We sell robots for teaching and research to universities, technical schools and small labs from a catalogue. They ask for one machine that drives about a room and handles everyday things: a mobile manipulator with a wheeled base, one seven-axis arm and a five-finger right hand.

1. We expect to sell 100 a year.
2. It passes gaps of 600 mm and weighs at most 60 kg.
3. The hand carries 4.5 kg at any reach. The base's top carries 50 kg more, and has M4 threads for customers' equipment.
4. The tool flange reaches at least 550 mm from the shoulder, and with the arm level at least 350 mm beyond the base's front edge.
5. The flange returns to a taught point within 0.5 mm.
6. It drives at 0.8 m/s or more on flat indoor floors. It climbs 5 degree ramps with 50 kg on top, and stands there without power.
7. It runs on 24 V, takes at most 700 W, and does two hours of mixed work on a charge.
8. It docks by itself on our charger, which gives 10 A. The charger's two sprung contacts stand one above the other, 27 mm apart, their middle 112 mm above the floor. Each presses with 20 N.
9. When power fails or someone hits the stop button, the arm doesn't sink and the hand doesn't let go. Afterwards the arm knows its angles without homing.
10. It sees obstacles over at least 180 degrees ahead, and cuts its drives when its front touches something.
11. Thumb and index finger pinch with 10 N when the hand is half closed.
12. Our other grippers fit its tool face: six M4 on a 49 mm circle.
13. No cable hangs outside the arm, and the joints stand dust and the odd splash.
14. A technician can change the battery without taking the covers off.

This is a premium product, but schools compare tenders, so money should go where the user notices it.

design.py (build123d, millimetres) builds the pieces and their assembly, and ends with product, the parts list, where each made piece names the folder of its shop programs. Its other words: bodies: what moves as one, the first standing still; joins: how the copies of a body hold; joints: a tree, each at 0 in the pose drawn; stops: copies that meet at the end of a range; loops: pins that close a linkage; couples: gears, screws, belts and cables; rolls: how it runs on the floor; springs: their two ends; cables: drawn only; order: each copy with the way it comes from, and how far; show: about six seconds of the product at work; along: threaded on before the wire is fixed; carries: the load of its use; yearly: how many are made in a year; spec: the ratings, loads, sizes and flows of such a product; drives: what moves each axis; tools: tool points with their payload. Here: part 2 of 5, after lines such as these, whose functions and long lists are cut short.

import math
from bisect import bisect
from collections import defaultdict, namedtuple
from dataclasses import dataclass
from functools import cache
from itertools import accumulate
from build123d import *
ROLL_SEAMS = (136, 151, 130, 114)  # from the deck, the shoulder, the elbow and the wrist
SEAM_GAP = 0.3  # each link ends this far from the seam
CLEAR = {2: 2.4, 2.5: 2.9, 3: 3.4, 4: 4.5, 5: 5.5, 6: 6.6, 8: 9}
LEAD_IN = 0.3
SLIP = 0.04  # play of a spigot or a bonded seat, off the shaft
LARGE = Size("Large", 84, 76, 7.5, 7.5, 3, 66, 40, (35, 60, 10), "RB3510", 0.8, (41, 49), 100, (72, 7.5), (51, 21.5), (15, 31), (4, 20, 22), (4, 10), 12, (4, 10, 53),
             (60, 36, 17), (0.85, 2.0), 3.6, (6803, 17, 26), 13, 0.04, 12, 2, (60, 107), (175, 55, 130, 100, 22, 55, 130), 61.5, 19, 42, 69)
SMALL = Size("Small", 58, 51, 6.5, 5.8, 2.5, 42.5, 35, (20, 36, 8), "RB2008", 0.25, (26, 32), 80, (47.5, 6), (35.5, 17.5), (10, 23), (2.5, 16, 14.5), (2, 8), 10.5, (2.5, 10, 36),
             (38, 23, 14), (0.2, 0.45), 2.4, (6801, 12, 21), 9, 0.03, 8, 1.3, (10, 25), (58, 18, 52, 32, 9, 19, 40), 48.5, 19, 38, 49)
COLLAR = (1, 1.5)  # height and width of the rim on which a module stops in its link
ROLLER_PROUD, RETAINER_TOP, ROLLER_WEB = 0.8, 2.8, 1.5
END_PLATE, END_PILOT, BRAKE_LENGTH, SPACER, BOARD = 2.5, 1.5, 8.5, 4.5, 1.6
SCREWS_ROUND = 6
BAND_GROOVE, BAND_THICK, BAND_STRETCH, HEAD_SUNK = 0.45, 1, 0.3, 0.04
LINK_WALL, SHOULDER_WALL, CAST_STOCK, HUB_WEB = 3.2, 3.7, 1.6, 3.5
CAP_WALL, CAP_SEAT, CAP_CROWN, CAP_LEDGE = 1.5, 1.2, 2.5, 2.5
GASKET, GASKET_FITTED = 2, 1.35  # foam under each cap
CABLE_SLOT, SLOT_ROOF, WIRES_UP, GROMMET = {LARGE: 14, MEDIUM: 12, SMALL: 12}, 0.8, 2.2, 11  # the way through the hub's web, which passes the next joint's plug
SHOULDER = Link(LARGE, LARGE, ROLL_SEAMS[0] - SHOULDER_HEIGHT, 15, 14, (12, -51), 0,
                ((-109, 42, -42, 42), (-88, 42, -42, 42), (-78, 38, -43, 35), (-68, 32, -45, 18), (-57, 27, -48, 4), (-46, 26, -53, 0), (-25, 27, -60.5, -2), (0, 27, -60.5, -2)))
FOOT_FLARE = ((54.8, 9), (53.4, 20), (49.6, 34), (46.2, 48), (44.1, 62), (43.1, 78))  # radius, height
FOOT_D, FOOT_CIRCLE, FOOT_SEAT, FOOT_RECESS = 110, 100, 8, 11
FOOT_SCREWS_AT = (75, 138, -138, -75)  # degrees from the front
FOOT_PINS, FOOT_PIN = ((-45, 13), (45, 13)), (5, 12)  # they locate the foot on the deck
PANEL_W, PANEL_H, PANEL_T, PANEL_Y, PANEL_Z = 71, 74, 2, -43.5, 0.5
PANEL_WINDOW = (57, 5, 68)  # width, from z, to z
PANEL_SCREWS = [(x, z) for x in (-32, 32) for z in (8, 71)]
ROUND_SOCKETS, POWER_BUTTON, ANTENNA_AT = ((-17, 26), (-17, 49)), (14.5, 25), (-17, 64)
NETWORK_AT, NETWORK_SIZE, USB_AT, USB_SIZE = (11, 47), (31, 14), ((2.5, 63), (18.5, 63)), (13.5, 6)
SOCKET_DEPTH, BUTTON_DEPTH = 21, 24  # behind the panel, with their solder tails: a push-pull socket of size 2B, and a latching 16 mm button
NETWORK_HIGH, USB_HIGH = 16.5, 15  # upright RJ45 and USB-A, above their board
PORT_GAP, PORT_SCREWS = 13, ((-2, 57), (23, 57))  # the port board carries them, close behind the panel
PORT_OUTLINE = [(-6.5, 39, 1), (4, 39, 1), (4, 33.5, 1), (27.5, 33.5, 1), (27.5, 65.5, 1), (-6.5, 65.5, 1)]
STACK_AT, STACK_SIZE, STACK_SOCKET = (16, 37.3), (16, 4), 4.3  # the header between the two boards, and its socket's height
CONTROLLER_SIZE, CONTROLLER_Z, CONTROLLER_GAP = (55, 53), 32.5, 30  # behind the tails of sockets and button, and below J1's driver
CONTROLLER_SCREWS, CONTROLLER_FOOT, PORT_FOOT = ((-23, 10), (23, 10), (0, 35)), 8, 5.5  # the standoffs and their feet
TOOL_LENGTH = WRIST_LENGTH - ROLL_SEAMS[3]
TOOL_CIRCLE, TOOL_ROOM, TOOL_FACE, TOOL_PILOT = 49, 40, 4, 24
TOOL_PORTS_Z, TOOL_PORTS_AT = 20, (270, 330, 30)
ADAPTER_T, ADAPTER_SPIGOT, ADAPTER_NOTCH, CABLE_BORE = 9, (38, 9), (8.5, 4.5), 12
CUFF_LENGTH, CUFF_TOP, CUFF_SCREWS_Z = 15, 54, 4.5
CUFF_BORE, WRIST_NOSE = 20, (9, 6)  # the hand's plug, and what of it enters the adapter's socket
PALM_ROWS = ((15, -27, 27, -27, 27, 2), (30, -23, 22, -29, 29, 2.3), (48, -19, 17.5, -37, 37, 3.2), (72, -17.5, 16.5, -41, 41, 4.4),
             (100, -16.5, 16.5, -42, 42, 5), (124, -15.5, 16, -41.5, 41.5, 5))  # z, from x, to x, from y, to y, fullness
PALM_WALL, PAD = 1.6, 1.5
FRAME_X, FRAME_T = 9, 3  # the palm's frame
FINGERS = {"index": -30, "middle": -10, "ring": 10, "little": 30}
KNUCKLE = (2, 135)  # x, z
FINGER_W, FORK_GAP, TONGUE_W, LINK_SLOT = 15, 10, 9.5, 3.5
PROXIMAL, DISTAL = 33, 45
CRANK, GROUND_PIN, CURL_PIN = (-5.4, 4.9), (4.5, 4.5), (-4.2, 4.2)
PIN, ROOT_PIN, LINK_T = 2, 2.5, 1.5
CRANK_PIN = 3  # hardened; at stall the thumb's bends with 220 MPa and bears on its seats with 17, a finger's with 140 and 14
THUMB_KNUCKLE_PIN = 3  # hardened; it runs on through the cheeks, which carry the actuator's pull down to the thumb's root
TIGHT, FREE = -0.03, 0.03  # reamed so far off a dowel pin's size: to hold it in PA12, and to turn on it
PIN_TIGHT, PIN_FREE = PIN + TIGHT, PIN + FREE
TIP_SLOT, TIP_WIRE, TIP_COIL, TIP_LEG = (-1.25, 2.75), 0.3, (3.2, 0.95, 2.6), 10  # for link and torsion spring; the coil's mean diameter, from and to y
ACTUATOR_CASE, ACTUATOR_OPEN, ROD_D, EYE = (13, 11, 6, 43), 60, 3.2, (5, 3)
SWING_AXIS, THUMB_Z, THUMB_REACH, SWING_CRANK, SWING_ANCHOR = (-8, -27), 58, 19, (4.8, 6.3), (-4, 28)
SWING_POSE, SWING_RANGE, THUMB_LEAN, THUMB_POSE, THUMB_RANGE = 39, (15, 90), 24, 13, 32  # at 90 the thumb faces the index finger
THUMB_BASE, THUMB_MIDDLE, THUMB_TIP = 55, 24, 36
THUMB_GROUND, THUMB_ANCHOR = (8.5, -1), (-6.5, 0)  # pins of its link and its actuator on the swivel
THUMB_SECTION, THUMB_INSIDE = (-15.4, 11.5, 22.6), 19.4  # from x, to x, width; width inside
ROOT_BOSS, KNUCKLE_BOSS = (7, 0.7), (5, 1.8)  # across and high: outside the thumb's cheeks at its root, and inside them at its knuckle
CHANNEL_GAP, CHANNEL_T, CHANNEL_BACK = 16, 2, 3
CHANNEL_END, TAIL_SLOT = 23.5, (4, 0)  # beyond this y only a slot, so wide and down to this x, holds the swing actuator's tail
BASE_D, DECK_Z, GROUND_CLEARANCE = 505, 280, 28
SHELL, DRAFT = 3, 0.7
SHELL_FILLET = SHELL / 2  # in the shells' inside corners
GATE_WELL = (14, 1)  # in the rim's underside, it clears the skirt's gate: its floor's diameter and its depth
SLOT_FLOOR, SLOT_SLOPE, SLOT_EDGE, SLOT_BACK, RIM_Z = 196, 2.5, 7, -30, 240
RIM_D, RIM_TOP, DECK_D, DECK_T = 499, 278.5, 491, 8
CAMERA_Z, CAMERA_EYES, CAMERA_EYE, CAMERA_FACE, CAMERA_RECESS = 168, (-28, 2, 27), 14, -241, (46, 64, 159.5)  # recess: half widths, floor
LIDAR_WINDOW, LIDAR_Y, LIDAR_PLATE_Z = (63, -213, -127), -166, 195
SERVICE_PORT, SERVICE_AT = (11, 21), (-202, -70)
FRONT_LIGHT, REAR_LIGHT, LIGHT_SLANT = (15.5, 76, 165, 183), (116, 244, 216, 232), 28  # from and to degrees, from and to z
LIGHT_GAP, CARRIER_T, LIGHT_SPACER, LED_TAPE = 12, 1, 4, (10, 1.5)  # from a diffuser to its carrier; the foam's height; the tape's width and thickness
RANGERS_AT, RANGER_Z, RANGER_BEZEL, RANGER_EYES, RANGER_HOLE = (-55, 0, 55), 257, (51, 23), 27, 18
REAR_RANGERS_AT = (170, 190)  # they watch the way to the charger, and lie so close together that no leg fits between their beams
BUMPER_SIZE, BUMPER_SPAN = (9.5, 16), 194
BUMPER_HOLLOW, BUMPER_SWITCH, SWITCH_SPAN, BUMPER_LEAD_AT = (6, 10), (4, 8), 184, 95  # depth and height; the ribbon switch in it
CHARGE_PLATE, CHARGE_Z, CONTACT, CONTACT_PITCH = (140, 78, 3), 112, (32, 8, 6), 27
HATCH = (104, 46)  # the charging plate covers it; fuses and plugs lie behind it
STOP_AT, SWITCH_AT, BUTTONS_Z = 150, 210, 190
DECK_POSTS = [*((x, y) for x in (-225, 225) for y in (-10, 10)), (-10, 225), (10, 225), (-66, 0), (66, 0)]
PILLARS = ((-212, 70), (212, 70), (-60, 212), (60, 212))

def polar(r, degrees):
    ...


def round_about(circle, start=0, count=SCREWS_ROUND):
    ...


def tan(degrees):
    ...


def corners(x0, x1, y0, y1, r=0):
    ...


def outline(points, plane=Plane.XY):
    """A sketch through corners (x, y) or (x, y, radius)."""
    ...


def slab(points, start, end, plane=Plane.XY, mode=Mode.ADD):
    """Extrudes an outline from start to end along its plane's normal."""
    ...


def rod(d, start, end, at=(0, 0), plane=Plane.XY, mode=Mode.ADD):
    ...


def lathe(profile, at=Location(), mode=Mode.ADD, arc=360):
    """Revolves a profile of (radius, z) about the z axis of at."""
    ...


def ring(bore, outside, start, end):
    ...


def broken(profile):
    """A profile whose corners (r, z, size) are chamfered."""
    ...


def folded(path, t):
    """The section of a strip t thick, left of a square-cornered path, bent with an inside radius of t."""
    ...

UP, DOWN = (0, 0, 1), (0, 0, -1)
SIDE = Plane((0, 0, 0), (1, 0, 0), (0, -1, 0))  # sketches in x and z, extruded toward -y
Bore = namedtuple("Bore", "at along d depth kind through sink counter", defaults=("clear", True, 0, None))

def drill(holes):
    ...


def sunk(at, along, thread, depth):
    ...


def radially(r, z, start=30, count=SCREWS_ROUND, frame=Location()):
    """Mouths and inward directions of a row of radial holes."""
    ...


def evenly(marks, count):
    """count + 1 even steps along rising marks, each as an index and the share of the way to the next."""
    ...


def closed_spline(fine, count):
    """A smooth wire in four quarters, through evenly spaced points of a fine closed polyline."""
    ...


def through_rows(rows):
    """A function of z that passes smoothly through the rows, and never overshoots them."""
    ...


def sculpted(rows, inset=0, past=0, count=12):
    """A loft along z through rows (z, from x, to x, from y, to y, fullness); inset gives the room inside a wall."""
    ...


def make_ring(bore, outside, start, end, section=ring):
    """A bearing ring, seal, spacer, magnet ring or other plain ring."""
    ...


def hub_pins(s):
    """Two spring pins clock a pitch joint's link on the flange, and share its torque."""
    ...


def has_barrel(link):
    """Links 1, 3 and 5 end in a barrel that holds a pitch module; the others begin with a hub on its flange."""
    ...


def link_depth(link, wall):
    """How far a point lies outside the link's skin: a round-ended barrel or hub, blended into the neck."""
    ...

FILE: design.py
@cache
def link_body(link, wall=0):
    """The skin, or the room inside the wall: one loft from the roll seam round the crotch to the pitch seam, with stock at both ends."""
    depth, way, (cy, cz) = link_depth(link, wall), 1 if has_barrel(link) else -1, link.crotch
    past = CAST_STOCK + (2 if wall else 0)
    start, finish = link.end - way * past, link.pitch.seam + way * past

    def rim(cut, angles):
        """Points of the section on a plane that lies across the link (0 to 1), fans round the crotch (1 to 2) or lies across the barrel (2 to 3)."""
        c, s = polar(way, 90 * min(max(cut - 1, 0), 1))
        origin, out = Vector(0, cy + (finish - cy) * max(cut - 2, 0), start + (cz - start) * min(cut, 1)), Vector(0, -c, s)
        thick = wall and wall + link.thicker * min(max((0.45 - abs(cut - 1.05)) / 0.15, 0), 1)
        inside = [t for t in range(-70 * (cut < 1), 125, 2) if depth(0, origin.Y - t * c, origin.Z + t * s) < -thick]
        middle = (inside[0] + inside[-1]) / 2
        _, y, z = origin + out * middle
        points = []
        for u, v in (polar(1, a) for a in angles):
            r, step = 0, 8
            while step > 0.002:
                if (cut < 1 or (r + step) * u < middle) and depth((r + step) * v, y + (r + step) * u * c, z - (r + step) * u * s) < -thick:
                    r += step
                else:
                    step /= 2
            points.append(Vector(r * v, y + r * u * c, z - r * u * s))
        return points

    cuts = [k / 80 for k in range(161)] + [2.5, 3]
    edges = [rim(cut, (0, 180)) for cut in cuts]
    crowding = lambda cut: 1 if way > 0 else 1 + 3 * min(max((cut - 1.6) / 0.25, 0), 1)  # sections lie closer round the hub's rim
    run = [0, *accumulate((b[0] - a[0]).length * 1.5 + (b[1] - a[1]).length * crowding(cut) for cut, a, b in zip(cuts, edges, edges[1:]))]
    halves = [rim(cuts[i] + t * (cuts[i + 1] - cuts[i]), range(0, 181, 2)) for i, t in evenly(run, 52 if way > 0 else 66)]
    return Solid.make_loft([closed_spline(half + [Vector(-p.X, p.Y, p.Z) for p in half[-2::-1]], 40) for half in halves])


def pitch_frame(s):
    """Where a pitch module stands in the two links that it joins."""
    return Pos(0, s.seam, 0) * Rot(-90, 0, 0)


def link_mouths(link):
    """Each banded end: its size, a frame at the seam with z pointing out of the link, and the depth of its seat."""
    if has_barrel(link):
        return [(link.roll, Pos(0, 0, link.end) * Rot(180, 0, 0), link.roll.flange_top), (link.pitch, pitch_frame(link.pitch) * Rot(0, 0, PITCH_CLOCK), None)]
    return [(link.roll, Pos(0, 0, link.end), None)]


PITCH_CLOCK = 30  # keeps the radial screws clear of the neck


def seat_stock(s, shoulder):
    """The wall's thickening at a mouth, as cast. A flange stops on a shoulder; a module passes through, as far as its collar."""
    r, end = s.tube / 2 - 1.5, -(shoulder + 3.5 if shoulder else s.seat_depth)
    bore = s.d / 2 - CAST_STOCK - 1 * bool(shoulder)
    return [(bore, 6), (r, 6), (r, end - 2), (bore, end)]


def module_bores(s):
    """Diameter and depth of the steps that are machined for a module, whatever way the core has shifted: collar, seat, motor housing, brake and board."""
    return [(s.d + 2 * COLLAR[0] + 0.2, ROLLER_PROUD + COLLAR[1]), (s.d, 0.5 - s.gear_middle), (s.d - 0.4, END_PILOT + 0.5 - s.plate_front), (s.spline[0] + 1, BOARD + 0.5 - s.board_front)]


def mouth_cuts(s, shoulder):
    """The end face, the bores with their lead-in, and the band's groove."""
    bores, far, floor = [(s.d, shoulder)] if shoulder else module_bores(s), s.tube / 2 + 2, s.tube / 2 - BAND_GROOVE
    tops = [SEAM_GAP + LEAD_IN, *(depth for _, depth in bores)]
    steps = [(d / 2, -z) for (d, depth), top in zip(bores, tops) for z in (top, depth)]
    return [[(0, 8), (far, 8), (far, -SEAM_GAP), (bores[0][0] / 2 + LEAD_IN, -SEAM_GAP), *steps, (0, -tops[-1])],
            ring(2 * floor, 2 * far, -s.band_at - s.band / 2, -s.band_at + s.band / 2)]


def mouth_holes(s, frame):
    return [sunk(at, way, s.screw, s.tube / 2 - BAND_GROOVE - s.d / 2 + 0.1) for at, way in radially(s.tube / 2 - BAND_GROOVE, -s.band_at, frame=frame)]


def hub_levels(s):
    """From the seam: the web's two faces, the gasket's seat and the hub's face."""
    return s.flange_top, s.flange_top + HUB_WEB, s.hub - s.seam - CAP_SEAT - GASKET_FITTED, s.hub - s.seam


def hub_opening(s):
    return s.cup_screw[2] + 8


def hub_cuts(s):
    web, top, ledge, face = hub_levels(s)
    seat, far, mouth = s.d / 2, s.tube / 2 + 1, s.cap / 2 - CAP_LEDGE
    return [[(0, -8), (far, -8), (far, SEAM_GAP), (seat + LEAD_IN, SEAM_GAP), (seat, SEAM_GAP + LEAD_IN), (seat, web), (0, web)],
            [(0, top), (mouth, top), (mouth, ledge), (s.cap / 2 + 0.2, ledge), (s.cap / 2 + 0.2, face + 9), (0, face + 9)]]


def cap_screws(s):
    return round_about(s.cap - 2 * CAP_LEDGE - 7, 90, 3)


def link_holes(link):
    holes = [h for s, frame, _ in link_mouths(link) for h in mouth_holes(s, frame)]
    if not has_barrel(link):
        s = link.pitch
        on_web = lambda x, y: tuple((pitch_frame(s) * Pos(x, y, hub_levels(s)[1])).position)
        holes += [Bore(on_web(*p), (0, -1, 0), CLEAR[s.hub_screw[0]], HUB_WEB) for p in round_about(s.hub_screw[2])]
        holes += [Bore(on_web(*p), (0, -1, 0), 2, HUB_WEB, "tap") for p in cap_screws(s)]
        holes += [Bore(on_web(x, y), (0, -1, 0), s.pin[0], HUB_WEB) for x, y, _ in hub_pins(s)]
    return holes


@cache
def link_room(link):
    """The core's shape: the room inside, less the seats and the hub's web."""
    with BuildPart() as room:
        add(link_body(link, SHOULDER_WALL if link is SHOULDER else LINK_WALL))
        for s, frame, shoulder in link_mouths(link):
            lathe(seat_stock(s, shoulder), frame, Mode.SUBTRACT)
        if not has_barrel(link):
            s, frame = link.pitch, pitch_frame(link.pitch)
            web, top, _, face = hub_levels(s)
            r, seat, eye, mouth = s.tube / 2 - 1.5, s.d / 2 - CAST_STOCK, hub_opening(s) / 2, s.cap / 2 - CAP_LEDGE - CAST_STOCK
            rod(2 * mouth + 1, top - 1, face + 8, plane=Plane(frame))
            lathe([(seat, -8), (r, -8), (r, face + 9), (mouth, face + 9), (mouth, top + 0.6), (eye, top + 0.6), (eye, web - 1), (seat, web - 1)], frame, Mode.SUBTRACT)
            slab(corners(-CABLE_SLOT[s] / 2, CABLE_SLOT[s] / 2, -s.tube / 2 - 1, 0), web - 2, top + SLOT_ROOF, Plane(frame))
    return room.part


@cache
def make_link(link):
    with BuildPart() as casting:
        add(link_body(link))
        add(link_room(link), mode=Mode.SUBTRACT)
        for s, frame, shoulder in link_mouths(link):
            for cut in mouth_cuts(s, shoulder):
                lathe(cut, frame, Mode.SUBTRACT)
        if not has_barrel(link):
            for cut in hub_cuts(link.pitch):
                lathe(cut, pitch_frame(link.pitch), Mode.SUBTRACT)
        drill(link_holes(link))
    return casting.part


def cap_screw_seat(s):
    return hub_levels(s)[1] + 3


@cache
def make_cap(s):
    """The black cover of a pitch joint; its three legs stand on the hub's web."""
    _, top, _, face = hub_levels(s)
    r, inner, ledge = s.cap / 2, s.cap / 2 - CAP_LEDGE - 0.3, face - CAP_SEAT
    with BuildPart() as cap:
        with BuildSketch(Plane.XZ):
            with BuildLine():
                TangentArc((0, face + CAP_CROWN), (r, face + 0.3), tangent=(1, 0))
                Polyline((r, face + 0.3), (r, ledge), (inner, ledge))
                TangentArc((0, face + CAP_CROWN - CAP_WALL), (inner, ledge), tangent=(1, 0))
                Line((0, face + CAP_CROWN - CAP_WALL), (0, face + CAP_CROWN))
            make_face()
        revolve(axis=Axis.Z)
        for at in cap_screws(s):
            rod(6.2, top, face + 0.3, at)
        drill([Bore((*at, face + CAP_CROWN), DOWN, CLEAR[2], face + CAP_CROWN - top, counter=(4.2, face + CAP_CROWN - cap_screw_seat(s))) for at in cap_screws(s)])
    return cap.part


@cache
def make_grommet(s):
    """It holds the wires where they leave the hub for the neck, so that they twist in the liner only."""
    web, top, _, _ = hub_levels(s)
    span = s.tube / 2 - 1 - GROMMET, s.tube / 2 - 1
    with BuildPart() as grommet:
        slab(corners(0.05 - CABLE_SLOT[s] / 2, CABLE_SLOT[s] / 2 - 0.05, web + 0.1, top + SLOT_ROOF - 0.1, 0.5), *span, SIDE)
        slab(centred((0, web + WIRES_UP), (3 * s.wire + 0.5, s.wire + 0.1), r=s.wire / 2), *span, SIDE, Mode.SUBTRACT)
    return grommet.part


def make_gasket(s):
    ledge = hub_levels(s)[2]
    return make_ring(s.cap - 2 * CAP_LEDGE, s.cap - 0.2, ledge, ledge + GASKET)


# ================================================================ Foot, panel and controller
def foot_screws():
    return [polar(FOOT_CIRCLE / 2, a - 90) for a in FOOT_SCREWS_AT]


FOOT_MOUTH = Pos(0, 0, ROLL_SEAMS[0])
PANEL_PLANE = Plane((0, PANEL_Y, 0), (1, 0, 0), (0, -1, 0))
BOSS_TOP = PANEL_Z + PANEL_H + 1.5


@cache
def foot_body():
    """The foot's outside as cast: a flared tube with a boss for the panel and four screw recesses."""
    top, stock, lean = ROLL_SEAMS[0] + CAST_STOCK, -CAST_STOCK, 1.2
    with BuildPart() as foot:
        with BuildSketch(Plane.XZ):
            with BuildLine():
                Polyline(FOOT_FLARE[-1], (LARGE.tube / 2, top), (0, top), (0, stock), (FOOT_D / 2, stock), FOOT_FLARE[0])
                Spline(*FOOT_FLARE, tangents=((-tan(lean), 1), (-tan(lean), 1)))
            make_face()
        revolve(axis=Axis.Z)
        face, half = PANEL_Y - 1, PANEL_W / 2 + 1
        loft([outline(corners(-half - g, half + g, face - g, 0, 1.5), Plane.XY.offset(z)) for z, g in ((stock, BOSS_TOP * tan(lean)), (BOSS_TOP, 0))])
        slab([(face + 0.1 - BOSS_TOP * tan(lean), stock), (face + 0.1, BOSS_TOP), (face + 0.1, BOSS_TOP + 0.01), (-70, BOSS_TOP + 0.01), (-70, stock)], -50, 50, Plane.YZ, Mode.SUBTRACT)
        for a in FOOT_SCREWS_AT:
            widths = ((FOOT_RECESS / 2 + (z - FOOT_SEAT) * tan(lean), z) for z in (FOOT_SEAT, 110))
            loft([outline(corners(FOOT_CIRCLE / 2 - w, 75, -w, w, w - 0.5), Plane.XY.rotated((0, 0, a - 90)).offset(z)) for w, z in widths], mode=Mode.SUBTRACT)
    return foot.part


def foot_room():
    r, seat, top = LARGE.tube / 2 - LINK_WALL, LARGE.d / 2 - CAST_STOCK, ROLL_SEAMS[0]
    return [(0, -5), (r, -5), (r, top - LARGE.seat_depth - 2), (seat, top - LARGE.seat_depth), (seat, top + 5), (0, top + 5)]


def foot_holes():
    return ([Bore((x, y, 0), UP, CLEAR[6], FOOT_SEAT) for x, y in foot_screws()] + mouth_holes(LARGE, FOOT_MOUTH)
            + [Bore((x, y, 0), UP, FOOT_PIN[0], FOOT_PIN[1] / 2, through=False) for x, y in FOOT_PINS]
            + [Bore((x, PANEL_Y, z), (0, 1, 0), 2, 5.5, "tap", False) for x, z in PANEL_SCREWS])


def foot_window():
    return corners(-PANEL_WINDOW[0] / 2, PANEL_WINDOW[0] / 2, *PANEL_WINDOW[1:], 4.5)


@cache
def make_foot():
    with BuildPart() as foot:
        add(foot_body())
        lathe(foot_room(), mode=Mode.SUBTRACT)
        rod(150, -5, 0, mode=Mode.SUBTRACT)
        slab(corners(-60, 60, -5, 90), 0, 20, PANEL_PLANE, Mode.SUBTRACT)
        slab(foot_window(), -20, 1, PANEL_PLANE, Mode.SUBTRACT)
        for cut in mouth_cuts(LARGE, None):
            lathe(cut, FOOT_MOUTH, Mode.SUBTRACT)
        drill(foot_holes())
    return foot.part


def centred(at, size, more=0, r=0):
    return corners(at[0] - size[0] / 2 - more, at[0] + size[0] / 2 + more, at[1] - size[1] / 2 - more, at[1] + size[1] / 2 + more, r)


def panel_holes():
    return [sunk((x, y, PANEL_T), DOWN, 2, PANEL_T) for x, y in PANEL_SCREWS]


@cache
def panel_blank():
    with BuildPart() as panel:
        slab(corners(-PANEL_W / 2, PANEL_W / 2, PANEL_Z, PANEL_Z + PANEL_H, 1), 0, PANEL_T)
        for at, size in ((NETWORK_AT, NETWORK_SIZE), *((at, USB_SIZE) for at in USB_AT)):
            slab(centred(at, size, 0.2, 0.3), 0, PANEL_T, mode=Mode.SUBTRACT)
        for at, d in (*((at, 15.2) for at in ROUND_SOCKETS), (POWER_BUTTON, 16.2), (ANTENNA_AT, 6.5)):
            rod(d, 0, PANEL_T, at, mode=Mode.SUBTRACT)
    return panel.part


@cache
def make_panel():
    with BuildPart() as panel:
        add(panel_blank())
        drill(panel_holes())
    return panel.part


@cache
def make_controller_board():
    """It stands in the middle of the foot, and takes the port board's header."""
    with BuildPart() as board:
        slab(centred((0, CONTROLLER_Z), CONTROLLER_SIZE, r=4), 0, BOARD)
        drill([Bore((x, y, BOARD), DOWN, 2.7, BOARD) for x, y in CONTROLLER_SCREWS])
    return board.part


@cache
def make_port_board():
    with BuildPart() as board:
        slab(PORT_OUTLINE, 0, BOARD)
        drill([Bore((x, y, BOARD), DOWN, 2.7, BOARD) for x, y in PORT_SCREWS])
    return board.part


@cache
def make_stack(start, end):
    """The header between the boards, or its socket."""
    with BuildPart() as stack:
        slab(centred(STACK_AT, STACK_SIZE), start, end)
    return stack.part


def standoff_holes(length):
    return [Bore((0, 0, -length), UP, 2.5, 7, "tap", False)]


@cache
def make_standoff(length, foot):
    """Its foot is bonded to the panel's back."""
    with BuildPart() as standoff:
        lathe([(0, -length), (2.5, -length), (2.5, -1.2), (foot / 2, -1.2), (foot / 2, 0), (0, 0)])
        drill(standoff_holes(length))
    return standoff.part


@cache
def make_round_socket(poles):
    with BuildPart() as socket:
        lathe([(0, -SOCKET_DEPTH), (7.5, -SOCKET_DEPTH), (7.5, PANEL_T), (9, PANEL_T), (9, PANEL_T + 1), (8.2, PANEL_T + 1.8), (6, PANEL_T + 1.8), (6, -4), (4.5, -4), (4.5, PANEL_T), (0, PANEL_T)])
        for at in round_about(4 if poles == 2 else 5.4, 0, poles):
            rod(1.6 if poles == 2 else 1, -2, PANEL_T, at, mode=Mode.SUBTRACT)
    return socket.part


@cache
def make_push_button(d, wall, length):
    with BuildPart() as button:
        lathe([(0, -length), (d / 2, -length), (d / 2, wall), (d / 2 + 1, wall), (d / 2 + 1, wall + 0.8), (d / 2, wall + 1.8), (0.38 * d, wall + 1.8), (0.38 * d, wall + 0.8),
               (0.34 * d, wall + 0.8), (0.34 * d, wall + 1.8), (0, wall + 2)])
    return button.part


@cache
def make_nut(bore, across, thick):
    with BuildPart() as nut:
        slab(round_about(across * 1.155), -thick, 0)
        rod(bore, -thick, 0, mode=Mode.SUBTRACT)
    return nut.part


@cache
def make_usb_socket():
    top = USB_HIGH - PORT_GAP
    with BuildPart() as socket:
        slab(centred((0, 0), USB_SIZE), -PORT_GAP, top)
        slab(centred((0, 0), (12.5, 5.1)), top - 9, top, mode=Mode.SUBTRACT)
        slab(centred((0, 1.2), (11, 1.8)), top - 9, top - 0.5)
    return socket.part


@cache
def make_network_socket():
    """Two RJ45 ports, each with the stepped notch for the plug's latch below it."""
    top = NETWORK_HIGH - PORT_GAP
    with BuildPart() as socket:
        slab(centred((0, 0), NETWORK_SIZE), -PORT_GAP, top)
        for x in (-7.5, 7.5):
            for wide, low in ((11.9, -2), (6.3, -3.8), (4, -5.5)):
                slab(corners(x - wide / 2, x + wide / 2, low, 5), top - 13, top, mode=Mode.SUBTRACT)
    return socket.part


@cache
def make_antenna():
    with BuildPart() as antenna:
        lathe([(0, -6), (3.17, -6), (3.17, PANEL_T), (4.5, PANEL_T), (4.5, 15), (3.5, 16), (0, 16)])
        slab(round_about(11), PANEL_T, PANEL_T + 4)
        lathe([(0, 0), (4.2, 0), (4.2, 8), (4.8, 10), (4.6, 28), (3.2, 47, 2.5), (0, 47.5)], Pos(0, 0, 11) * Rot(-90, 0, 0))
    return antenna.part


# ================================================================ Tool flange, adapter and the hand's cuff
def tool_flange_profile():
    r, seat = SMALL.tube / 2, SMALL.d / 2
    return broken([(TOOL_PILOT / 2, TOOL_LENGTH, LEAD_IN), (r, TOOL_LENGTH, 0.5), (r, SEAM_GAP, 0.2), (seat, SEAM_GAP, LEAD_IN), (seat, SMALL.flange_top), (TOOL_ROOM / 2, SMALL.flange_top),
                   (TOOL_ROOM / 2, TOOL_LENGTH - TOOL_FACE), (TOOL_PILOT / 2, TOOL_LENGTH - TOOL_FACE)])


def tool_flange_holes():
    return (mouth_holes(SMALL, Rot(180, 0, 0)) + [Bore((x, y, TOOL_LENGTH), DOWN, 4, 7, "tap", False) for x, y in round_about(TOOL_CIRCLE)]
            + [Bore(*radially(SMALL.tube / 2, TOOL_PORTS_Z, a, 1)[0], 8, (SMALL.tube - TOOL_ROOM) / 2 + 0.5, "tap") for a in TOOL_PORTS_AT])


@cache
def make_tool_flange():
    with BuildPart() as flange:
        lathe(tool_flange_profile())
        lathe(mouth_cuts(SMALL, SMALL.flange_top)[1], Rot(180, 0, 0), Mode.SUBTRACT)
        drill(tool_flange_holes())
    return flange.part


@cache
def make_tool_port(height):
    """A capped M8 socket or a teach button, screwed into the tool flange."""
    with BuildPart() as port:
        lathe(broken([(0, -8), (4, -8), (4, 0), (5.5, 0), (5.5, height, 0.8), (0, height)]))
    return port.part

def adapter_profile():
    r, spigot, top, pilot = SMALL.tube / 2, (ADAPTER_SPIGOT[0] - SLIP) / 2, ADAPTER_T + ADAPTER_SPIGOT[1], (TOOL_PILOT - SLIP) / 2
    return broken([(CABLE_BORE / 2, top, 0.5), (spigot, top, 0.5), (spigot, ADAPTER_T), (r, ADAPTER_T, LEAD_IN), (r, 0, LEAD_IN), (pilot, 0), (pilot, -3, LEAD_IN), (CABLE_BORE / 2, -3, 0.5)])


def adapter_holes():
    return ([Bore((x, y, ADAPTER_T - ADAPTER_NOTCH[1]), DOWN, CLEAR[4], ADAPTER_T - ADAPTER_NOTCH[1]) for x, y in round_about(TOOL_CIRCLE)]
            + [Bore(at, way, 3, 7, "tap", False) for at, way in radially(ADAPTER_SPIGOT[0] / 2, ADAPTER_T + CUFF_SCREWS_Z, 45, 4)])


@cache
def make_adapter():
    half = ADAPTER_NOTCH[0] / 2
    with BuildPart() as adapter:
        lathe(adapter_profile())
        for k in range(SCREWS_ROUND):
            slab(corners(TOOL_CIRCLE / 2 - half, 40, -half, half, half - 0.05), ADAPTER_T - ADAPTER_NOTCH[1], ADAPTER_T, Plane.XY.rotated((0, 0, 60 * k)), Mode.SUBTRACT)
        drill(adapter_holes())
    return adapter.part


FRAME_FOOT_SCREWS = ((2.4, -14), (2.4, 14), (-10, -12), (-10, 12))


def cuff_profile():
    bore, floor = ADAPTER_SPIGOT[0] / 2, ADAPTER_SPIGOT[1] + 0.5
    return broken([(CUFF_BORE / 2, CUFF_LENGTH, 0.5), (CUFF_TOP / 2, CUFF_LENGTH), (SMALL.tube / 2, 8), (SMALL.tube / 2, 0, LEAD_IN), (bore, 0, 0.5), (bore, floor), (CUFF_BORE / 2, floor)])


def cuff_holes():
    return ([sunk(at, way, 3, (SMALL.tube - ADAPTER_SPIGOT[0]) / 2 + 0.1) for at, way in radially(SMALL.tube / 2, CUFF_SCREWS_Z, 45, 4)]
            + [Bore((x, y, CUFF_LENGTH), DOWN, 4, CUFF_LENGTH - ADAPTER_SPIGOT[1] - 0.5, "tap") for x, y in FRAME_FOOT_SCREWS])


@cache
def make_cuff():
    with BuildPart() as cuff:
        lathe(cuff_profile())
        drill(cuff_holes())
    return cuff.part


def wrist_nose(start, more=0):
    """Round, with a flat for a key."""
    r = WRIST_NOSE[0] / 2 + more
    return Solid.make_cylinder(r, WRIST_NOSE[1] + 1, Plane.XY.offset(start)) & Solid.make_box(2 * r, 2 * r, WRIST_NOSE[1] + 1, Plane((-r - 1, -r, start)))


@cache
def make_wrist_socket():
    """It goes into the adapter from behind, and ends flush with its spigot."""
    r, top = (CABLE_BORE - SLIP) / 2, ADAPTER_T + ADAPTER_SPIGOT[1]
    with BuildPart() as socket:
        lathe(broken([(0, -4.5), (r + 1.5, -4.5), (r + 1.5, -3), (r, -3), (r, top, LEAD_IN), (0, top)]))
        add(wrist_nose(top - WRIST_NOSE[1] - 0.5, 0.1), mode=Mode.SUBTRACT)
    return socket.part


@cache
def make_wrist_plug():
    """It mates as the cuff slides onto the adapter."""
    with BuildPart() as plug:
        rod(CUFF_BORE - SLIP, ADAPTER_SPIGOT[1] + 0.5, CUFF_LENGTH)
        add(wrist_nose(ADAPTER_SPIGOT[1] - WRIST_NOSE[1]))
    return plug.part


# ================================================================ Hand
ACROSS = (0, -1, 0)


def flexed(p, degrees):
    """A point (x, z), turned toward the palm."""
    c, s = polar(1, degrees)
    return p[0] * c - p[1] * s, p[0] * s + p[1] * c


def beyond(p, length):
    return p[0], p[1] + length


def curl_of(length, bend):
    """How far the crossed link curls a finger's second segment when the first is bent."""
    return solved(lambda curl: link_span(length) - math.dist(GROUND_PIN, flexed(beyond(flexed(CURL_PIN, curl), length), bend)), -10, 115)


def solved(rising, low, high):
    for _ in range(40):
        middle = (low + high) / 2
        low, high = (middle, high) if rising(middle) < 0 else (low, middle)
    return low


def link_span(length):
    return math.dist(GROUND_PIN, beyond(CURL_PIN, length))


THUMB_LINK_SPAN = math.dist(THUMB_GROUND, beyond(CRANK, THUMB_BASE))


def thumb_crank(bend):
    """How far the thumb's first segment follows when its middle one is bent, and where that puts the actuator's pin."""
    crank = beyond(flexed(CRANK, bend), THUMB_BASE)
    follows = solved(lambda angle: math.dist(THUMB_GROUND, flexed(crank, angle)) - THUMB_LINK_SPAN, -10, 60)
    return follows, flexed(crank, follows)


def pin_holes(points, d, width):
    return [Bore((x, width / 2, z), ACROSS, d, width, "ream") for x, z in points]


def as_sintered(holes):
    """They come out of the powder a little small, and the reamer brings them to size."""
    return [hole._replace(d=hole.d - 0.005) for hole in holes]


def rounded_bar(a, b):
    """The outline round two circles (x, z, radius) on the z axis."""
    with BuildSketch(SIDE) as sketch:
        for x, z, r in (a, b):
            with Locations((x, z)):
                Circle(r)
        lean = math.asin((a[2] - b[2]) / (b[1] - a[1]))
        Polygon(*[(x + side * r * math.cos(lean), z + r * math.sin(lean)) for side, (x, z, r) in ((1, a), (1, b), (-1, b), (-1, a))], align=None)
    return sketch.sketch


SEGMENT_ENDS = (8.5, 6.8)  # radius at the knuckle and at the middle joint
SEGMENT_ROOF = 4.9  # x of the channel's back wall at the middle joint, on which the spring's leg bears


def segment_pad_span(length):
    return 9.5, length - (9.5 if length > 30 else 6)


def segment_holes(length):
    knuckle = THUMB_KNUCKLE_PIN if length == THUMB_MIDDLE else PIN
    return [hole for at, d in (((0, 0), knuckle), ((0, length), PIN), (CRANK, CRANK_PIN)) for hole in pin_holes([at], d + TIGHT, FINGER_W)]


@cache
def make_segment(length):
    """A finger's first segment, or the thumb's middle one: a channel over the link, which its pad closes."""
    with BuildPart() as segment:
        extrude(rounded_bar((0, 0, SEGMENT_ENDS[0]), (0, length, SEGMENT_ENDS[1])), FINGER_W / 2, both=True)
        fillet([e for e in segment.edges() if abs(e.center().Y) > FINGER_W / 2 - 0.01], 2)
        slab([(-12, -12), (12, -12), (12, 8.5), (5.2, 8.5), (SEGMENT_ROOF, length - TIP_LEG - 2), (SEGMENT_ROOF, length + 1), (12, length + 1), (12, length + 12), (-12, length + 12)], -FORK_GAP / 2, FORK_GAP / 2, SIDE, Mode.SUBTRACT)
        with BuildSketch(cover_seat(length)):
            Ellipse(*(half + 0.15 for half in cover_size(length)))
        extrude(amount=4, mode=Mode.SUBTRACT)
        drill(as_sintered(segment_holes(length)))
    return segment.part


def cover_seat(length):
    return Plane((6.7, 0, length / 2 + 4), (-0.05, 0, 1), (1, 0, 0.05))


def cover_size(length):
    return length / 2 - 4, 6.2


@cache
def make_segment_cover(length):
    """The oval shell on a segment's back."""
    with BuildPart() as cover:
        with BuildSketch():
            Ellipse(*cover_size(length))
        extrude(amount=2.4)
        fillet(cover.edges().group_by(Axis.Z)[-1], 1.3)
    return cover.part


def segment_pad_section(length):
    """It wraps the palm side and both flanks."""
    side, inner = FINGER_W / 2 + (1.2 if length > 30 else 2), FINGER_W / 2
    return [(3, -side), (3, -inner), (-7.6, -inner, 2), (-7.6, inner, 2), (3, inner), (3, side), (-7.6 - PAD, side, 3.8), (-7.6 - PAD, -side, 3.8)]


@cache
def make_segment_pad(length):
    with BuildPart() as pad:
        slab(segment_pad_section(length), *segment_pad_span(length))
    return pad.part


def pad_place(length):
    """The pad follows the segment's taper."""
    lean = math.asin((SEGMENT_ENDS[0] - SEGMENT_ENDS[1]) / length)
    return Rot(0, math.degrees(lean), 0) * Pos(7.6 - SEGMENT_ENDS[0], 0, 0)


Tip = namedtuple("Tip", "length root tip start pad_from split")
FINGER_TIP, THUMB_END = Tip(DISTAL, 7.3, 5.3, 8, 21, -1), Tip(THUMB_TIP, 9.3, 6.6, 9, 12, 3)


def tip_profile(t, more=0):
    return [(0, t.start), (t.root + more, t.start, 0.8), (t.tip + more, t.length + more, t.tip - 0.6 + more), (0, t.length + more)]


def tip_holes():
    return pin_holes([(0, 0)], PIN_FREE, TONGUE_W) + pin_holes([CURL_PIN], PIN_TIGHT, TONGUE_W)


@cache
def make_tip(t):
    with BuildPart() as tip:
        lathe(tip_profile(t))
        slab(corners(-15, t.split, t.pad_from, t.length + 5), -15, 15, SIDE, Mode.SUBTRACT)
        slab([(4, -4, 3.5), (4.5, t.start + 1), (-5, t.start + 1), (-6.9, 5.6, 1.5), (-6.9, 2, 2.4), (-2.5, -4, 3.5)], -TONGUE_W / 2, TONGUE_W / 2, SIDE)
        slab(corners(-15, 15, -10, t.start - 0.5), -TIP_SLOT[1], -TIP_SLOT[0], SIDE, Mode.SUBTRACT)
        rod(1.5, t.start - 1, TIP_LEG + 3, ((TIP_COIL[0] + TIP_WIRE - 1.5) / 2, TIP_COIL[1] + TIP_WIRE), mode=Mode.SUBTRACT)
        slab(corners(t.root - 1.6, 15, t.start + 2, t.start + 10), -3.5, 3.5, SIDE, Mode.SUBTRACT)
        drill(as_sintered(tip_holes()))
    return tip.part


@cache
def make_tip_pad(t):
    with BuildPart() as pad:
        lathe(tip_profile(t, 0.4))
        slab(corners(-15, t.split, t.pad_from, t.length + 5), -15, 15, SIDE, Mode.INTERSECT)
    return pad.part


@cache
def make_tip_spring(curl):
    """It presses the tip open, as a gripped thing does, and so takes up the play of the link's pins. One leg lies in the tip, the other on the segment's back wall."""
    (d, start, end), wall = TIP_COIL, SEGMENT_ROOF - TIP_WIRE / 2
    lean = solved(lambda a: flexed((d / 2, -TIP_LEG), a)[0] - wall, 0, 60)
    with BuildPart() as spring:
        lathe(ring(d - TIP_WIRE - 0.04, d + TIP_WIRE + 0.04, -end, -start), SIDE.location)
        rod(TIP_WIRE, 0, TIP_LEG + 2, (d / 2, start + TIP_WIRE))
        rod(TIP_WIRE, -TIP_LEG, 0, (d / 2, end - TIP_WIRE), Plane(Rot(0, curl - lean, 0)))
    return spring.part


def coupler_holes(span, far_pin=PIN):
    return [Bore((x, 0, LINK_T), DOWN, d + FREE, LINK_T, "ream") for x, d in ((0, PIN), (span, far_pin))]


@cache
def coupler_blank(span, far_pin=PIN):
    """A flat link, with its first eye at the origin and the second on x."""
    with BuildPart() as link:
        with BuildSketch():
            with Locations((span / 2, 0)):
                Rectangle(span, 2.6)
            for x, d in ((0, PIN), (span, far_pin)):
                with Locations((x, 0)):
                    Circle(d / 2 + 1.4)
        extrude(amount=LINK_T)
    return link.part


@cache
def make_coupler(span, far_pin=PIN):
    with BuildPart() as link:
        add(coupler_blank(span, far_pin))
        drill(coupler_holes(span, far_pin))
    return link.part


ANCHOR = (CRANK[0], CRANK[1] - ACTUATOR_OPEN)
CARRIER_BACK, CARRIER_SCREWS = FRAME_X - KNUCKLE[0], (-18, -44)
KNUCKLE_HEAD = [(CARRIER_BACK, 7.1, 2.5), (2.4, 7.1, 2.5), (-3.3, 2.2, 3), (-3.3, -3.2, 3)]


def carrier_outline():
    return [(CARRIER_BACK, ANCHOR[1] - 4, 1), *KNUCKLE_HEAD, (3, -7, 3.2), (3, ANCHOR[1] + 4, 3.2), (-9, ANCHOR[1] + 4, 3), (-9, ANCHOR[1] - 4, 3)]


CARRIER_SLOTS = (-3.6, -1.8)  # the front slot's floor in z, the rear one's in x


def carrier_holes():
    return (pin_holes([GROUND_PIN, ANCHOR], PIN, TONGUE_W) + pin_holes([(0, 0)], PIN_FREE, TONGUE_W)
            + [Bore((CARRIER_BACK, 0, z), (-1, 0, 0), 2, CARRIER_BACK - 3, "tap") for z in CARRIER_SCREWS])


@cache
def make_carrier():
    """Holds one finger's knuckle and the tail of its actuator."""
    with BuildPart() as carrier:
        slab(carrier_outline(), -TONGUE_W / 2, TONGUE_W / 2, SIDE)
        slab(corners(-15, 15, CARRIER_SLOTS[0], 15), -LINK_SLOT / 2, LINK_SLOT / 2, SIDE, Mode.SUBTRACT)
        slab(corners(-15, CARRIER_SLOTS[1], ANCHOR[1] - 10, ANCHOR[1] + 10), -LINK_SLOT / 2, LINK_SLOT / 2, SIDE, Mode.SUBTRACT)
        drill(carrier_holes())
    return carrier.part


@cache
def make_actuator_case():
    wide, thick, start, end = ACTUATOR_CASE
    with BuildPart() as case:
        slab(centred((0, 0), (wide, thick), r=2), start, end)
        slab(corners(-EYE[0] / 2, EYE[0] / 2, -EYE[0] / 2, start + 3, 2.4), -EYE[1] / 2, EYE[1] / 2, SIDE)
        rod(ROD_D + 0.1, end - 22, end, mode=Mode.SUBTRACT)
        drill(pin_holes([(0, 0)], PIN_FREE, EYE[1]))
    return case.part


@cache
def make_actuator_rod():
    with BuildPart() as plunger:
        rod(ROD_D, -25, -1.8)
        rod(EYE[0], -EYE[1] / 2, EYE[1] / 2, plane=SIDE)
        drill(pin_holes([(0, 0)], CRANK_PIN + FREE, EYE[1] + 1))
    return plunger.part


THUMB_TUBE = (8, 46)  # the closed part of the thumb's first segment
THUMB_BRIDGE = (3.6, 40)  # beyond this x and z it is solid from cheek to cheek, under the knuckle's head


def thumb_base_holes():
    half = THUMB_SECTION[2] / 2
    pivots = (0, ROOT_PIN, half + ROOT_BOSS[1]), (THUMB_BASE, THUMB_KNUCKLE_PIN, half)
    return ([Bore((0, side * face, z), (0, -side, 0), d + FREE, face, "ream") for z, d, face in pivots for side in (1, -1)]
            + pin_holes([beyond(GROUND_PIN, THUMB_BASE)], PIN_TIGHT, TONGUE_W))


@cache
def make_thumb_base():
    """A hollow segment round the bending actuator, with a knuckle like a finger's at its end. Its cheek keeps the base link on its pins."""
    x0, x1, wide = THUMB_SECTION
    start, end = THUMB_TUBE
    inside, (neck, bridge) = THUMB_INSIDE / 2, THUMB_BRIDGE
    with BuildPart() as base:
        slab(corners(x0, x1, -wide / 2, wide / 2, 5.6), start, end)
        cheek = [(10, -7.5, 5), (10, 2, 4), (5.9, start), (5.9, end), (4, THUMB_BASE + 4, 3.5), (-4, THUMB_BASE + 4, 3.5), (-7.9, end), (-7.9, start), (-6.5, -6.5, 5.5)]
        for side in (-1, 1):
            slab(cheek, *sorted((side * inside, side * wide / 2)), SIDE)
            rod(ROOT_BOSS[0], *sorted((side * wide / 2, side * (wide / 2 + ROOT_BOSS[1]))), plane=SIDE)
            rod(KNUCKLE_BOSS[0], *sorted((side * inside, side * (inside - KNUCKLE_BOSS[1]))), (0, THUMB_BASE), SIDE)
        slab(corners(x0 + 1.5, x1 - 1.5, -inside, inside, 4), start, bridge, mode=Mode.SUBTRACT)
        slab([(x0 + 1.5, -inside, 4), (neck, -inside), (neck, inside), (x0 + 1.5, inside, 4)], bridge, end, mode=Mode.SUBTRACT)
        slab([(x1 - 0.5, bridge), (x1 - 0.5, end + 2, 2), (CARRIER_BACK, end + 6), *((x, z + THUMB_BASE, r) for x, z, r in KNUCKLE_HEAD), (neck, end + 1), (neck, bridge)], -TONGUE_W / 2, TONGUE_W / 2, SIDE)
        slab(corners(-15, 15, THUMB_BASE + CARRIER_SLOTS[0], THUMB_BASE + 15), -LINK_SLOT / 2, LINK_SLOT / 2, SIDE, Mode.SUBTRACT)
        drill(as_sintered(thumb_base_holes()))
    return base.part


@cache
def make_thumb_sleeve():
    x0, x1, wide = THUMB_SECTION
    with BuildPart() as sleeve:
        slab(corners(x0 - PAD, x1 + PAD, -wide / 2 - 1.8, wide / 2 + 1.8, 9), THUMB_TUBE[0] - 3, THUMB_TUBE[1])
        slab(corners(x0, x1, -wide / 2, wide / 2, 5.6), 0, THUMB_TUBE[1], mode=Mode.SUBTRACT)
    return sleeve.part


THUMB_ROOT = Plane((0, -THUMB_REACH, 0), (0, 0, -1), (0, -1, 0)).location * Rot(0, -THUMB_LEAN, 0)


SWIVEL_W, SWIVEL_BOSS = 14.8, (7, THUMB_INSIDE - 0.4)  # its bosses locate the thumb's fork sideways
SWIVEL_SLOT = (-12, -2.6, -4.5, 8)  # for the actuator's tail, right through the head: from and to x, from and to z


def swivel_holes():
    half, root = CHANNEL_GAP / 2 - 0.2, Plane(THUMB_ROOT * SIDE.location)
    across = lambda p, d, width: Bore(tuple(root.from_local_coords((*p, width / 2))), tuple(-root.z_dir), d, width, "ream")
    return [Bore((0, 0, half), DOWN, 3 + FREE, 2 * half, "ream"), Bore((*SWING_CRANK, half - 2), DOWN, CRANK_PIN + TIGHT, 2 * half - 4, "ream"),
            across((0, 0), ROOT_PIN + TIGHT, SWIVEL_BOSS[1]), *(across(p, PIN_TIGHT, SWIVEL_W) for p in (THUMB_GROUND, THUMB_ANCHOR))]


@cache
def make_thumb_swivel():
    """Turns in the channel about z, and carries the thumb's first joint."""
    half, side, root, lever = CHANNEL_GAP / 2 - 0.2, SWIVEL_W / 2, Plane(THUMB_ROOT * SIDE.location), math.degrees(math.atan2(*SWING_CRANK[::-1]))
    with BuildPart() as swivel:
        rod(9, -half, half)
        slab(corners(-4, math.hypot(*SWING_CRANK) + 3.2, -3.2, 3.2, 3.1), -half + 2, half - 2, Plane.XY.rotated((0, 0, lever)))
        slab([(-4, 0), (-side, -12), (-side, 2 - THUMB_REACH), (side, 2 - THUMB_REACH), (side, -12), (4, 0)], -5, 3)
        slab([(-10.3, 3.8, 3.6), (-10.3, -3.8, 3.6), (11.5, -5, 3), (11.5, 2.2, 3), (2, 3.8)], -side, side, root)
        rod(SWIVEL_BOSS[0], -SWIVEL_BOSS[1] / 2, SWIVEL_BOSS[1] / 2, plane=root)
        slab(corners(*SWIVEL_SLOT), -LINK_SLOT / 2, LINK_SLOT / 2, root, Mode.SUBTRACT)
        lathe(ring(9, 30, -LINK_SLOT / 2, LINK_SLOT / 2), Rot(0, 0, lever - 45), Mode.SUBTRACT, 110)
        drill(as_sintered(swivel_holes()))
    return swivel.part


CHANNEL_SPAN, CHANNEL_LIP, CHANNEL_SCREWS = (-31.5, 31), -12, (-10, 16)


def channel_holes():
    half = CHANNEL_GAP / 2 + CHANNEL_T
    return ([Bore((*at, THUMB_Z + side * half), (0, 0, -side), d, wall, "ream") for at, d, wall in ((SWING_AXIS, 3, CHANNEL_T), (SWING_ANCHOR, PIN, half - TAIL_SLOT[0] / 2)) for side in (1, -1)]
            + [Bore((FRAME_X, y, THUMB_Z), (-1, 0, 0), 2.5, CHANNEL_BACK, "tap") for y in CHANNEL_SCREWS])


def channel_pocket():
    """In y and z; it is open at the thumb's end."""
    return corners(CHANNEL_SPAN[0] - 12, CHANNEL_END, THUMB_Z - CHANNEL_GAP / 2, THUMB_Z + CHANNEL_GAP / 2, 3.2)


@cache
def make_thumb_channel():
    half = CHANNEL_GAP / 2
    with BuildPart() as channel:
        slab(corners(CHANNEL_LIP, FRAME_X, *CHANNEL_SPAN), THUMB_Z - half - CHANNEL_T, THUMB_Z + half + CHANNEL_T)
        slab(channel_pocket(), CHANNEL_LIP, FRAME_X - CHANNEL_BACK, Plane.YZ, Mode.SUBTRACT)
        slab(corners(CHANNEL_LIP, TAIL_SLOT[1], *CHANNEL_SPAN), THUMB_Z - TAIL_SLOT[0] / 2, THUMB_Z + TAIL_SLOT[0] / 2, mode=Mode.SUBTRACT)
        drill(channel_holes())
    return channel.part


PALM_END = PALM_ROWS[-1][0]
FRAME_FOOT, FRAME_TOE, FRAME_NOTCH = 21, -15, (-0.5, 5)  # half width; the leads rise through a notch in the toe: its end's x, half width
FRAME_OUTLINE = [(side * y, z) for side in (1, -1) for y, z in ((FRAME_FOOT, CUFF_LENGTH), (FRAME_FOOT, 28), (26, 40), (33.5, 80), (33.5, PALM_END))[::side]]  # y, z
BACK_SCREWS, PALM_SCREWS, HEEL_SCREWS = ((-20, 104), (20, 104), (0, 44)), ((0, 112), (20, 74)), ((-22.3, 41), (22.3, 41))
HAND_BOARD, HAND_BOARD_Z, HAND_BOARD_SCREWS, HAND_SPACER = (38, 23), 35, ((-12, 34), (12, 34)), 3
HAND_PLUGS = {"index": (-12, 42.6), "middle": (-4, 42.6), "ring": (4, 42.6), "little": (12, 42.6), "thumb": (-14.2, 27.4), "thumb swing": (14.2, 27.4)}  # y, z


def frame_path():
    return [(FRAME_TOE, CUFF_LENGTH), (FRAME_X + FRAME_T, CUFF_LENGTH), (FRAME_X + FRAME_T, PALM_END)]


def frame_toe():
    """The foot's free end, in x and y."""
    end, half = FRAME_NOTCH
    return [(x, side * y, r) for side in (1, -1) for x, y, r in ((FRAME_TOE, FRAME_FOOT, 8), (FRAME_TOE, half, 1), (end, half, 4))[::side]]


def frame_holes():
    back, way = FRAME_X + FRAME_T, (-1, 0, 0)
    return ([sunk((back, y, KNUCKLE[1] + z), way, 2, FRAME_T) for y in FINGERS.values() for z in CARRIER_SCREWS] + [sunk((back, y, THUMB_Z), way, 2.5, FRAME_T) for y in CHANNEL_SCREWS]
            + [Bore((back, y, z), way, 2, FRAME_T, "tap") for y, z in BACK_SCREWS + HAND_BOARD_SCREWS] + [Bore((back, y, z), way, CLEAR[2], FRAME_T) for y, z in PALM_SCREWS + HEEL_SCREWS]
            + [Bore((x, y, CUFF_LENGTH), UP, CLEAR[4], FRAME_T) for x, y in FRAME_FOOT_SCREWS])


@cache
def make_palm_frame():
    with BuildPart() as frame:
        slab(folded(frame_path(), FRAME_T), -40, 40, SIDE)
        slab(FRAME_OUTLINE, -20, 20, Plane.YZ, Mode.INTERSECT)
        slab([*frame_toe(), (0, -FRAME_FOOT), (0, -40), (20, -40), (20, 40), (0, 40), (0, FRAME_FOOT)], 0, PALM_END, mode=Mode.INTERSECT)
        drill(frame_holes())
    return frame.part


@cache
def make_hand_board():
    with BuildPart() as board:
        slab(centred((0, 0), HAND_BOARD, r=2), 0, BOARD)
        drill([Bore((-y, z - HAND_BOARD_Z, BOARD), DOWN, 2.2, BOARD) for y, z in HAND_BOARD_SCREWS])
    return board.part


@cache
def palm_body(inset=0):
    return sculpted(PALM_ROWS, inset, past=1 if inset else 0)


THUMB_OPENING = corners(-60, -14, 44, 81, 4)  # y, z
SHELL_SPLIT, HEEL_TOP = 2, 52  # the heel's seam lies along the pad's edge


def palm_half(side):
    """What the two shells share: the wall on one side of the split, and the thumb's opening."""
    add(palm_body())
    add(palm_body(PALM_WALL), mode=Mode.SUBTRACT)
    slab(corners(*sorted((SHELL_SPLIT + 0.1 * side, 50 * side)), -60, 60), 0, 140, mode=Mode.INTERSECT)
    slab(THUMB_OPENING, -50, 7, Plane.YZ, Mode.SUBTRACT)


def back_face(z):
    return through_rows(PALM_ROWS)(z)[1]


@cache
def make_back_shell():
    with BuildPart() as shell:
        palm_half(1)
        for y, z in BACK_SCREWS:
            rod(7, FRAME_X + FRAME_T, back_face(z) - 0.9, (y, z), Plane.YZ)
        drill([Bore((25, y, z), (-1, 0, 0), CLEAR[2], 25 - FRAME_X - FRAME_T, counter=(4.2, 25 - FRAME_X - FRAME_T - 2)) for y, z in BACK_SCREWS])
    return shell.part


def palm_side(start, end, screws):
    """A part of the palm's wall, with bosses for tapping screws that come from the frame's back."""
    palm_half(-1)
    slab(corners(-50, 50, -60, 60), start, end, mode=Mode.INTERSECT)
    for y, z in screws:
        add(Solid.make_cylinder(3, 50, Plane((FRAME_X, y, z), z_dir=(-1, 0, 0))) & palm_body(PALM_WALL / 2))
    drill([Bore((FRAME_X, y, z), (-1, 0, 0), 1.8, 8, through=False) for y, z in screws])


@cache
def make_palm_shell():
    with BuildPart() as shell:
        palm_side(HEEL_TOP + 0.1, PALM_END + 1, PALM_SCREWS)
    return shell.part


@cache
def make_heel_cover():
    """It closes the hand board's sockets in, once all six actuators are plugged."""
    with BuildPart() as cover:
        palm_side(0, HEEL_TOP - 0.1, HEEL_SCREWS)
    return cover.part


PAD_SPLIT = -5
PAD_OUTLINE = [(-13, HEEL_TOP + 0.1, 6), (50, HEEL_TOP + 0.1), (50, PALM_END - 1), (-50, PALM_END - 1), (-50, 83), (-13, 83, 6)]  # y, z


@cache
def palm_pad_blank():
    with BuildPart() as blank:
        add(palm_body(-PAD))
        slab(PAD_OUTLINE, -40, PAD_SPLIT, Plane.YZ, Mode.INTERSECT)
    return blank.part


@cache
def make_palm_pad():
    with BuildPart() as pad:
        add(palm_pad_blank())
        add(palm_body(), mode=Mode.SUBTRACT)
    return pad.part


# ================================================================ Base: shells
def skirt_radius(z):
    return BASE_D / 2 - (z - GROUND_CLEARANCE) * tan(DRAFT)


def facing(degrees, z=0):
    """A frame on the base's axis whose z points outward, so many degrees from the front, and whose y points up."""
    return Rot(0, 0, degrees) * Pos(0, 0, z) * SIDE.location


@cache
def skirt_body(inset=0):
    """The skirt as a solid, with the slot's floor in front and the raised back; inset gives the room inside."""
    bottom, floor, top = GROUND_CLEARANCE - bool(inset), SLOT_FLOOR - inset, RIM_Z - inset
    r = lambda z: skirt_radius(z) - inset
    narrow, wide, sill = CAMERA_RECESS
    back = [(SLOT_BACK - 10 + inset, floor - 20), (SLOT_BACK + inset, top + 1), (300, top + 1), (300, floor - 20)]
    drum = [(0, bottom), (r(bottom), bottom), (r(floor), floor, SLOT_EDGE - inset), (0, floor + r(floor) * tan(SLOT_SLOPE))]
    with BuildPart() as cove:  # between the slot's floor and its back wall, as far out as the floor's rounded edge
        slab(back, -300, 300, Plane.YZ)
        lathe(drum)
        rod(2 * (r(floor) - SLOT_EDGE - 1), floor - 10, floor + 20, mode=Mode.INTERSECT)
        fillet(cove.edges().filter_by(GeomType.HYPERBOLA), SHELL_FILLET)
    with BuildPart() as body:
        lathe([(0, bottom), (r(bottom), bottom), (r(top), top), (0, top)])
        slab(back, -300, 300, Plane.YZ, Mode.INTERSECT)
        if inset:
            roof, wall = body.faces().sort_by(Axis.Z)[-1], body.faces().filter_by(GeomType.PLANE).sort_by(Axis.Y)[0]
            fillet(roof.edges() + wall.edges().filter_by(GeomType.ELLIPSE), SHELL_FILLET)
        lathe(drum)
        if not inset:
            add(cove.part)
        loft([outline(corners(-half - 1.2 * inset, half + 1.2 * inset, -270, CAMERA_FACE + inset + lean), Plane.XY.offset(z))
              for half, z, lean in ((narrow, sill - inset, 0), (wide + 5, SLOT_FLOOR + 10, 1))], mode=Mode.SUBTRACT)
    return body.part


@cache
def light_sector(light, side, r0, r1, more=0):
    """The room that a light strip takes between two radii, or with more its window. A front strip's inner end is slanted."""
    first, last, low, high = light
    gap, lead, z = math.degrees(more / (BASE_D / 2)), 8 * bool(side), (low + high) / 2
    end = facing(0, z) * Pos(polar(light_radius(light) - SHELL, first)[1] - 0.2, 0, 0) if more else facing(first, z)  # a window's end lies along its slide
    with BuildPart() as sector:
        lathe(ring(2 * r0, 2 * r1, low - more, high + more), Rot(0, 0, first - lead - gap - 90), arc=last - first + lead + 2 * gap)
        if side:
            slab(corners(-60, 0, -50, 50), 100, 500, Plane(end * Rot(0, 0, -LIGHT_SLANT)), Mode.SUBTRACT)
        if side < 0:
            mirror(about=Plane.YZ, mode=Mode.REPLACE)
    return sector.part


LIGHTS = ((FRONT_LIGHT, 1), (FRONT_LIGHT, -1), (REAR_LIGHT, 0))


def light_radius(light):
    return round(skirt_radius((light[2] + light[3]) / 2), 1)


def make_light_strip(light, side):
    return light_sector(light, side, light_radius(light) - SHELL, light_radius(light))


def carrier_radius(light):
    return light_radius(light) - SHELL - LIGHT_GAP


def carrier_span(light):
    """From and to degrees, from and to z: it covers the window and both foam strips."""
    first, last, low, high = light
    return first, last + 1, low - LIGHT_SPACER - 0.5, high + LIGHT_SPACER + 0.5


def make_light_carrier(light):
    """White, and so far behind the diffuser that the LEDs on its outer face blend into one band."""
    return light_sector(carrier_span(light), 0, carrier_radius(light) - CARRIER_T, carrier_radius(light))


def make_light_spacer(light):
    """The lower of the two strips that hold a carrier on the skirt, and shut its light in."""
    first, last, low, _ = carrier_span(light)
    return light_sector((first, last, low, low + LIGHT_SPACER), 0, carrier_radius(light), skirt_radius(low) - SHELL)


def make_led_tape(light):
    first, last, low, high = light
    z, (wide, thick) = (low + high) / 2, LED_TAPE
    return light_sector((first + 1, last, z - wide / 2, z + wide / 2), 0, carrier_radius(light), carrier_radius(light) + thick)


def post_windows():
    pairs = [centred((x, 0), (20, 40), r=9) for x in (-225, 225)] + [centred((0, 225), (40, 20), r=9)]
    return pairs + [centred(at, (20, 20), r=9) for at in DECK_POSTS[-2:]] + [centred((10, 70), (60, 80), r=15)]


def skirt_windows():
    return [corners(-LIDAR_WINDOW[0] / 2, LIDAR_WINDOW[0] / 2, *LIDAR_WINDOW[1:], 1.5), centred(SERVICE_AT, SERVICE_PORT, r=1), *post_windows()]


def inward(degrees, x, z, r):
    frame = facing(degrees, z) * Pos(x, 0, r)
    return tuple(frame.position), tuple(-Plane(frame).z_dir)


BUMPER_Z = GROUND_CLEARANCE + BUMPER_SIZE[1] / 2
CHARGE_SCREWS, CHARGE_SEAT = ((169, CHARGE_Z + 31), (191, CHARGE_Z + 31), (180, CHARGE_Z - 31)), 1.6  # degrees and z; the plate under their heads
INSERT_HOLE, INSERT_LENGTH = 4, 3  # for their threads in the skirt


def skirt_holes():
    def wall(degrees, x, z, d):
        return Bore(*inward(degrees, x, z, math.sqrt(skirt_radius(z) ** 2 - x * x) + 0.5), d, SHELL + 1.5)
    return ([Bore((x, CAMERA_FACE - 0.1, CAMERA_Z), (0, 1, 0), CAMERA_EYE, SHELL + 0.6) for x in CAMERA_EYES] + [wall(STOP_AT, 0, BUTTONS_Z, 22.5), wall(SWITCH_AT, 0, BUTTONS_Z, 16.5)]
            + [wall(BUMPER_LEAD_AT, 0, BUMPER_Z, 8)] + [wall(a, 0, z, INSERT_HOLE) for a, z in CHARGE_SCREWS])


@cache
def hatch_way():
    with BuildPart() as way:
        slab(centred((0, 0), HATCH, r=8), 230, 420, Plane(facing(180, CHARGE_Z)))
    return way.part


def pillar_holes(z):
    return [Bore((x, y, z), DOWN, CLEAR[5], SHELL) for x, y in PILLARS]


@cache
def skirt_moulding():
    with BuildPart() as skirt:
        add(skirt_body())
        add(skirt_body(SHELL), mode=Mode.SUBTRACT)
        for window in skirt_windows():
            slab(window, SLOT_FLOOR - 5, RIM_Z + 1, mode=Mode.SUBTRACT)
        for light, side in LIGHTS:
            add(light_sector(light, side, 244, 260, 0.05), mode=Mode.SUBTRACT)
        add(hatch_way(), mode=Mode.SUBTRACT)
        drill(pillar_holes(RIM_Z))
    return skirt.part


@cache
def make_skirt():
    with BuildPart() as skirt:
        add(skirt_moulding())
        drill(skirt_holes())
    return skirt.part


def rim_radius(z):
    return RIM_D / 2 + (z - RIM_Z) * tan(DRAFT)


def rim_holes():
    side = RANGER_EYES / 2
    return [Bore(*inward(a, x, RANGER_Z, rim_radius(RANGER_Z) + 0.3), RANGER_HOLE, SHELL + 1.8) for a in RANGERS_AT + REAR_RANGERS_AT for x in (-side, side)]


def gate_well(inset=0):
    """The profile of the well in the rim's underside; inset gives the wall's other face."""
    r, z, depth = GATE_WELL[0] / 2 + inset / 6, RIM_Z + inset, GATE_WELL[1]
    return [(0, z), (r + 3 * depth, z), (r, z + depth), (0, z + depth)]
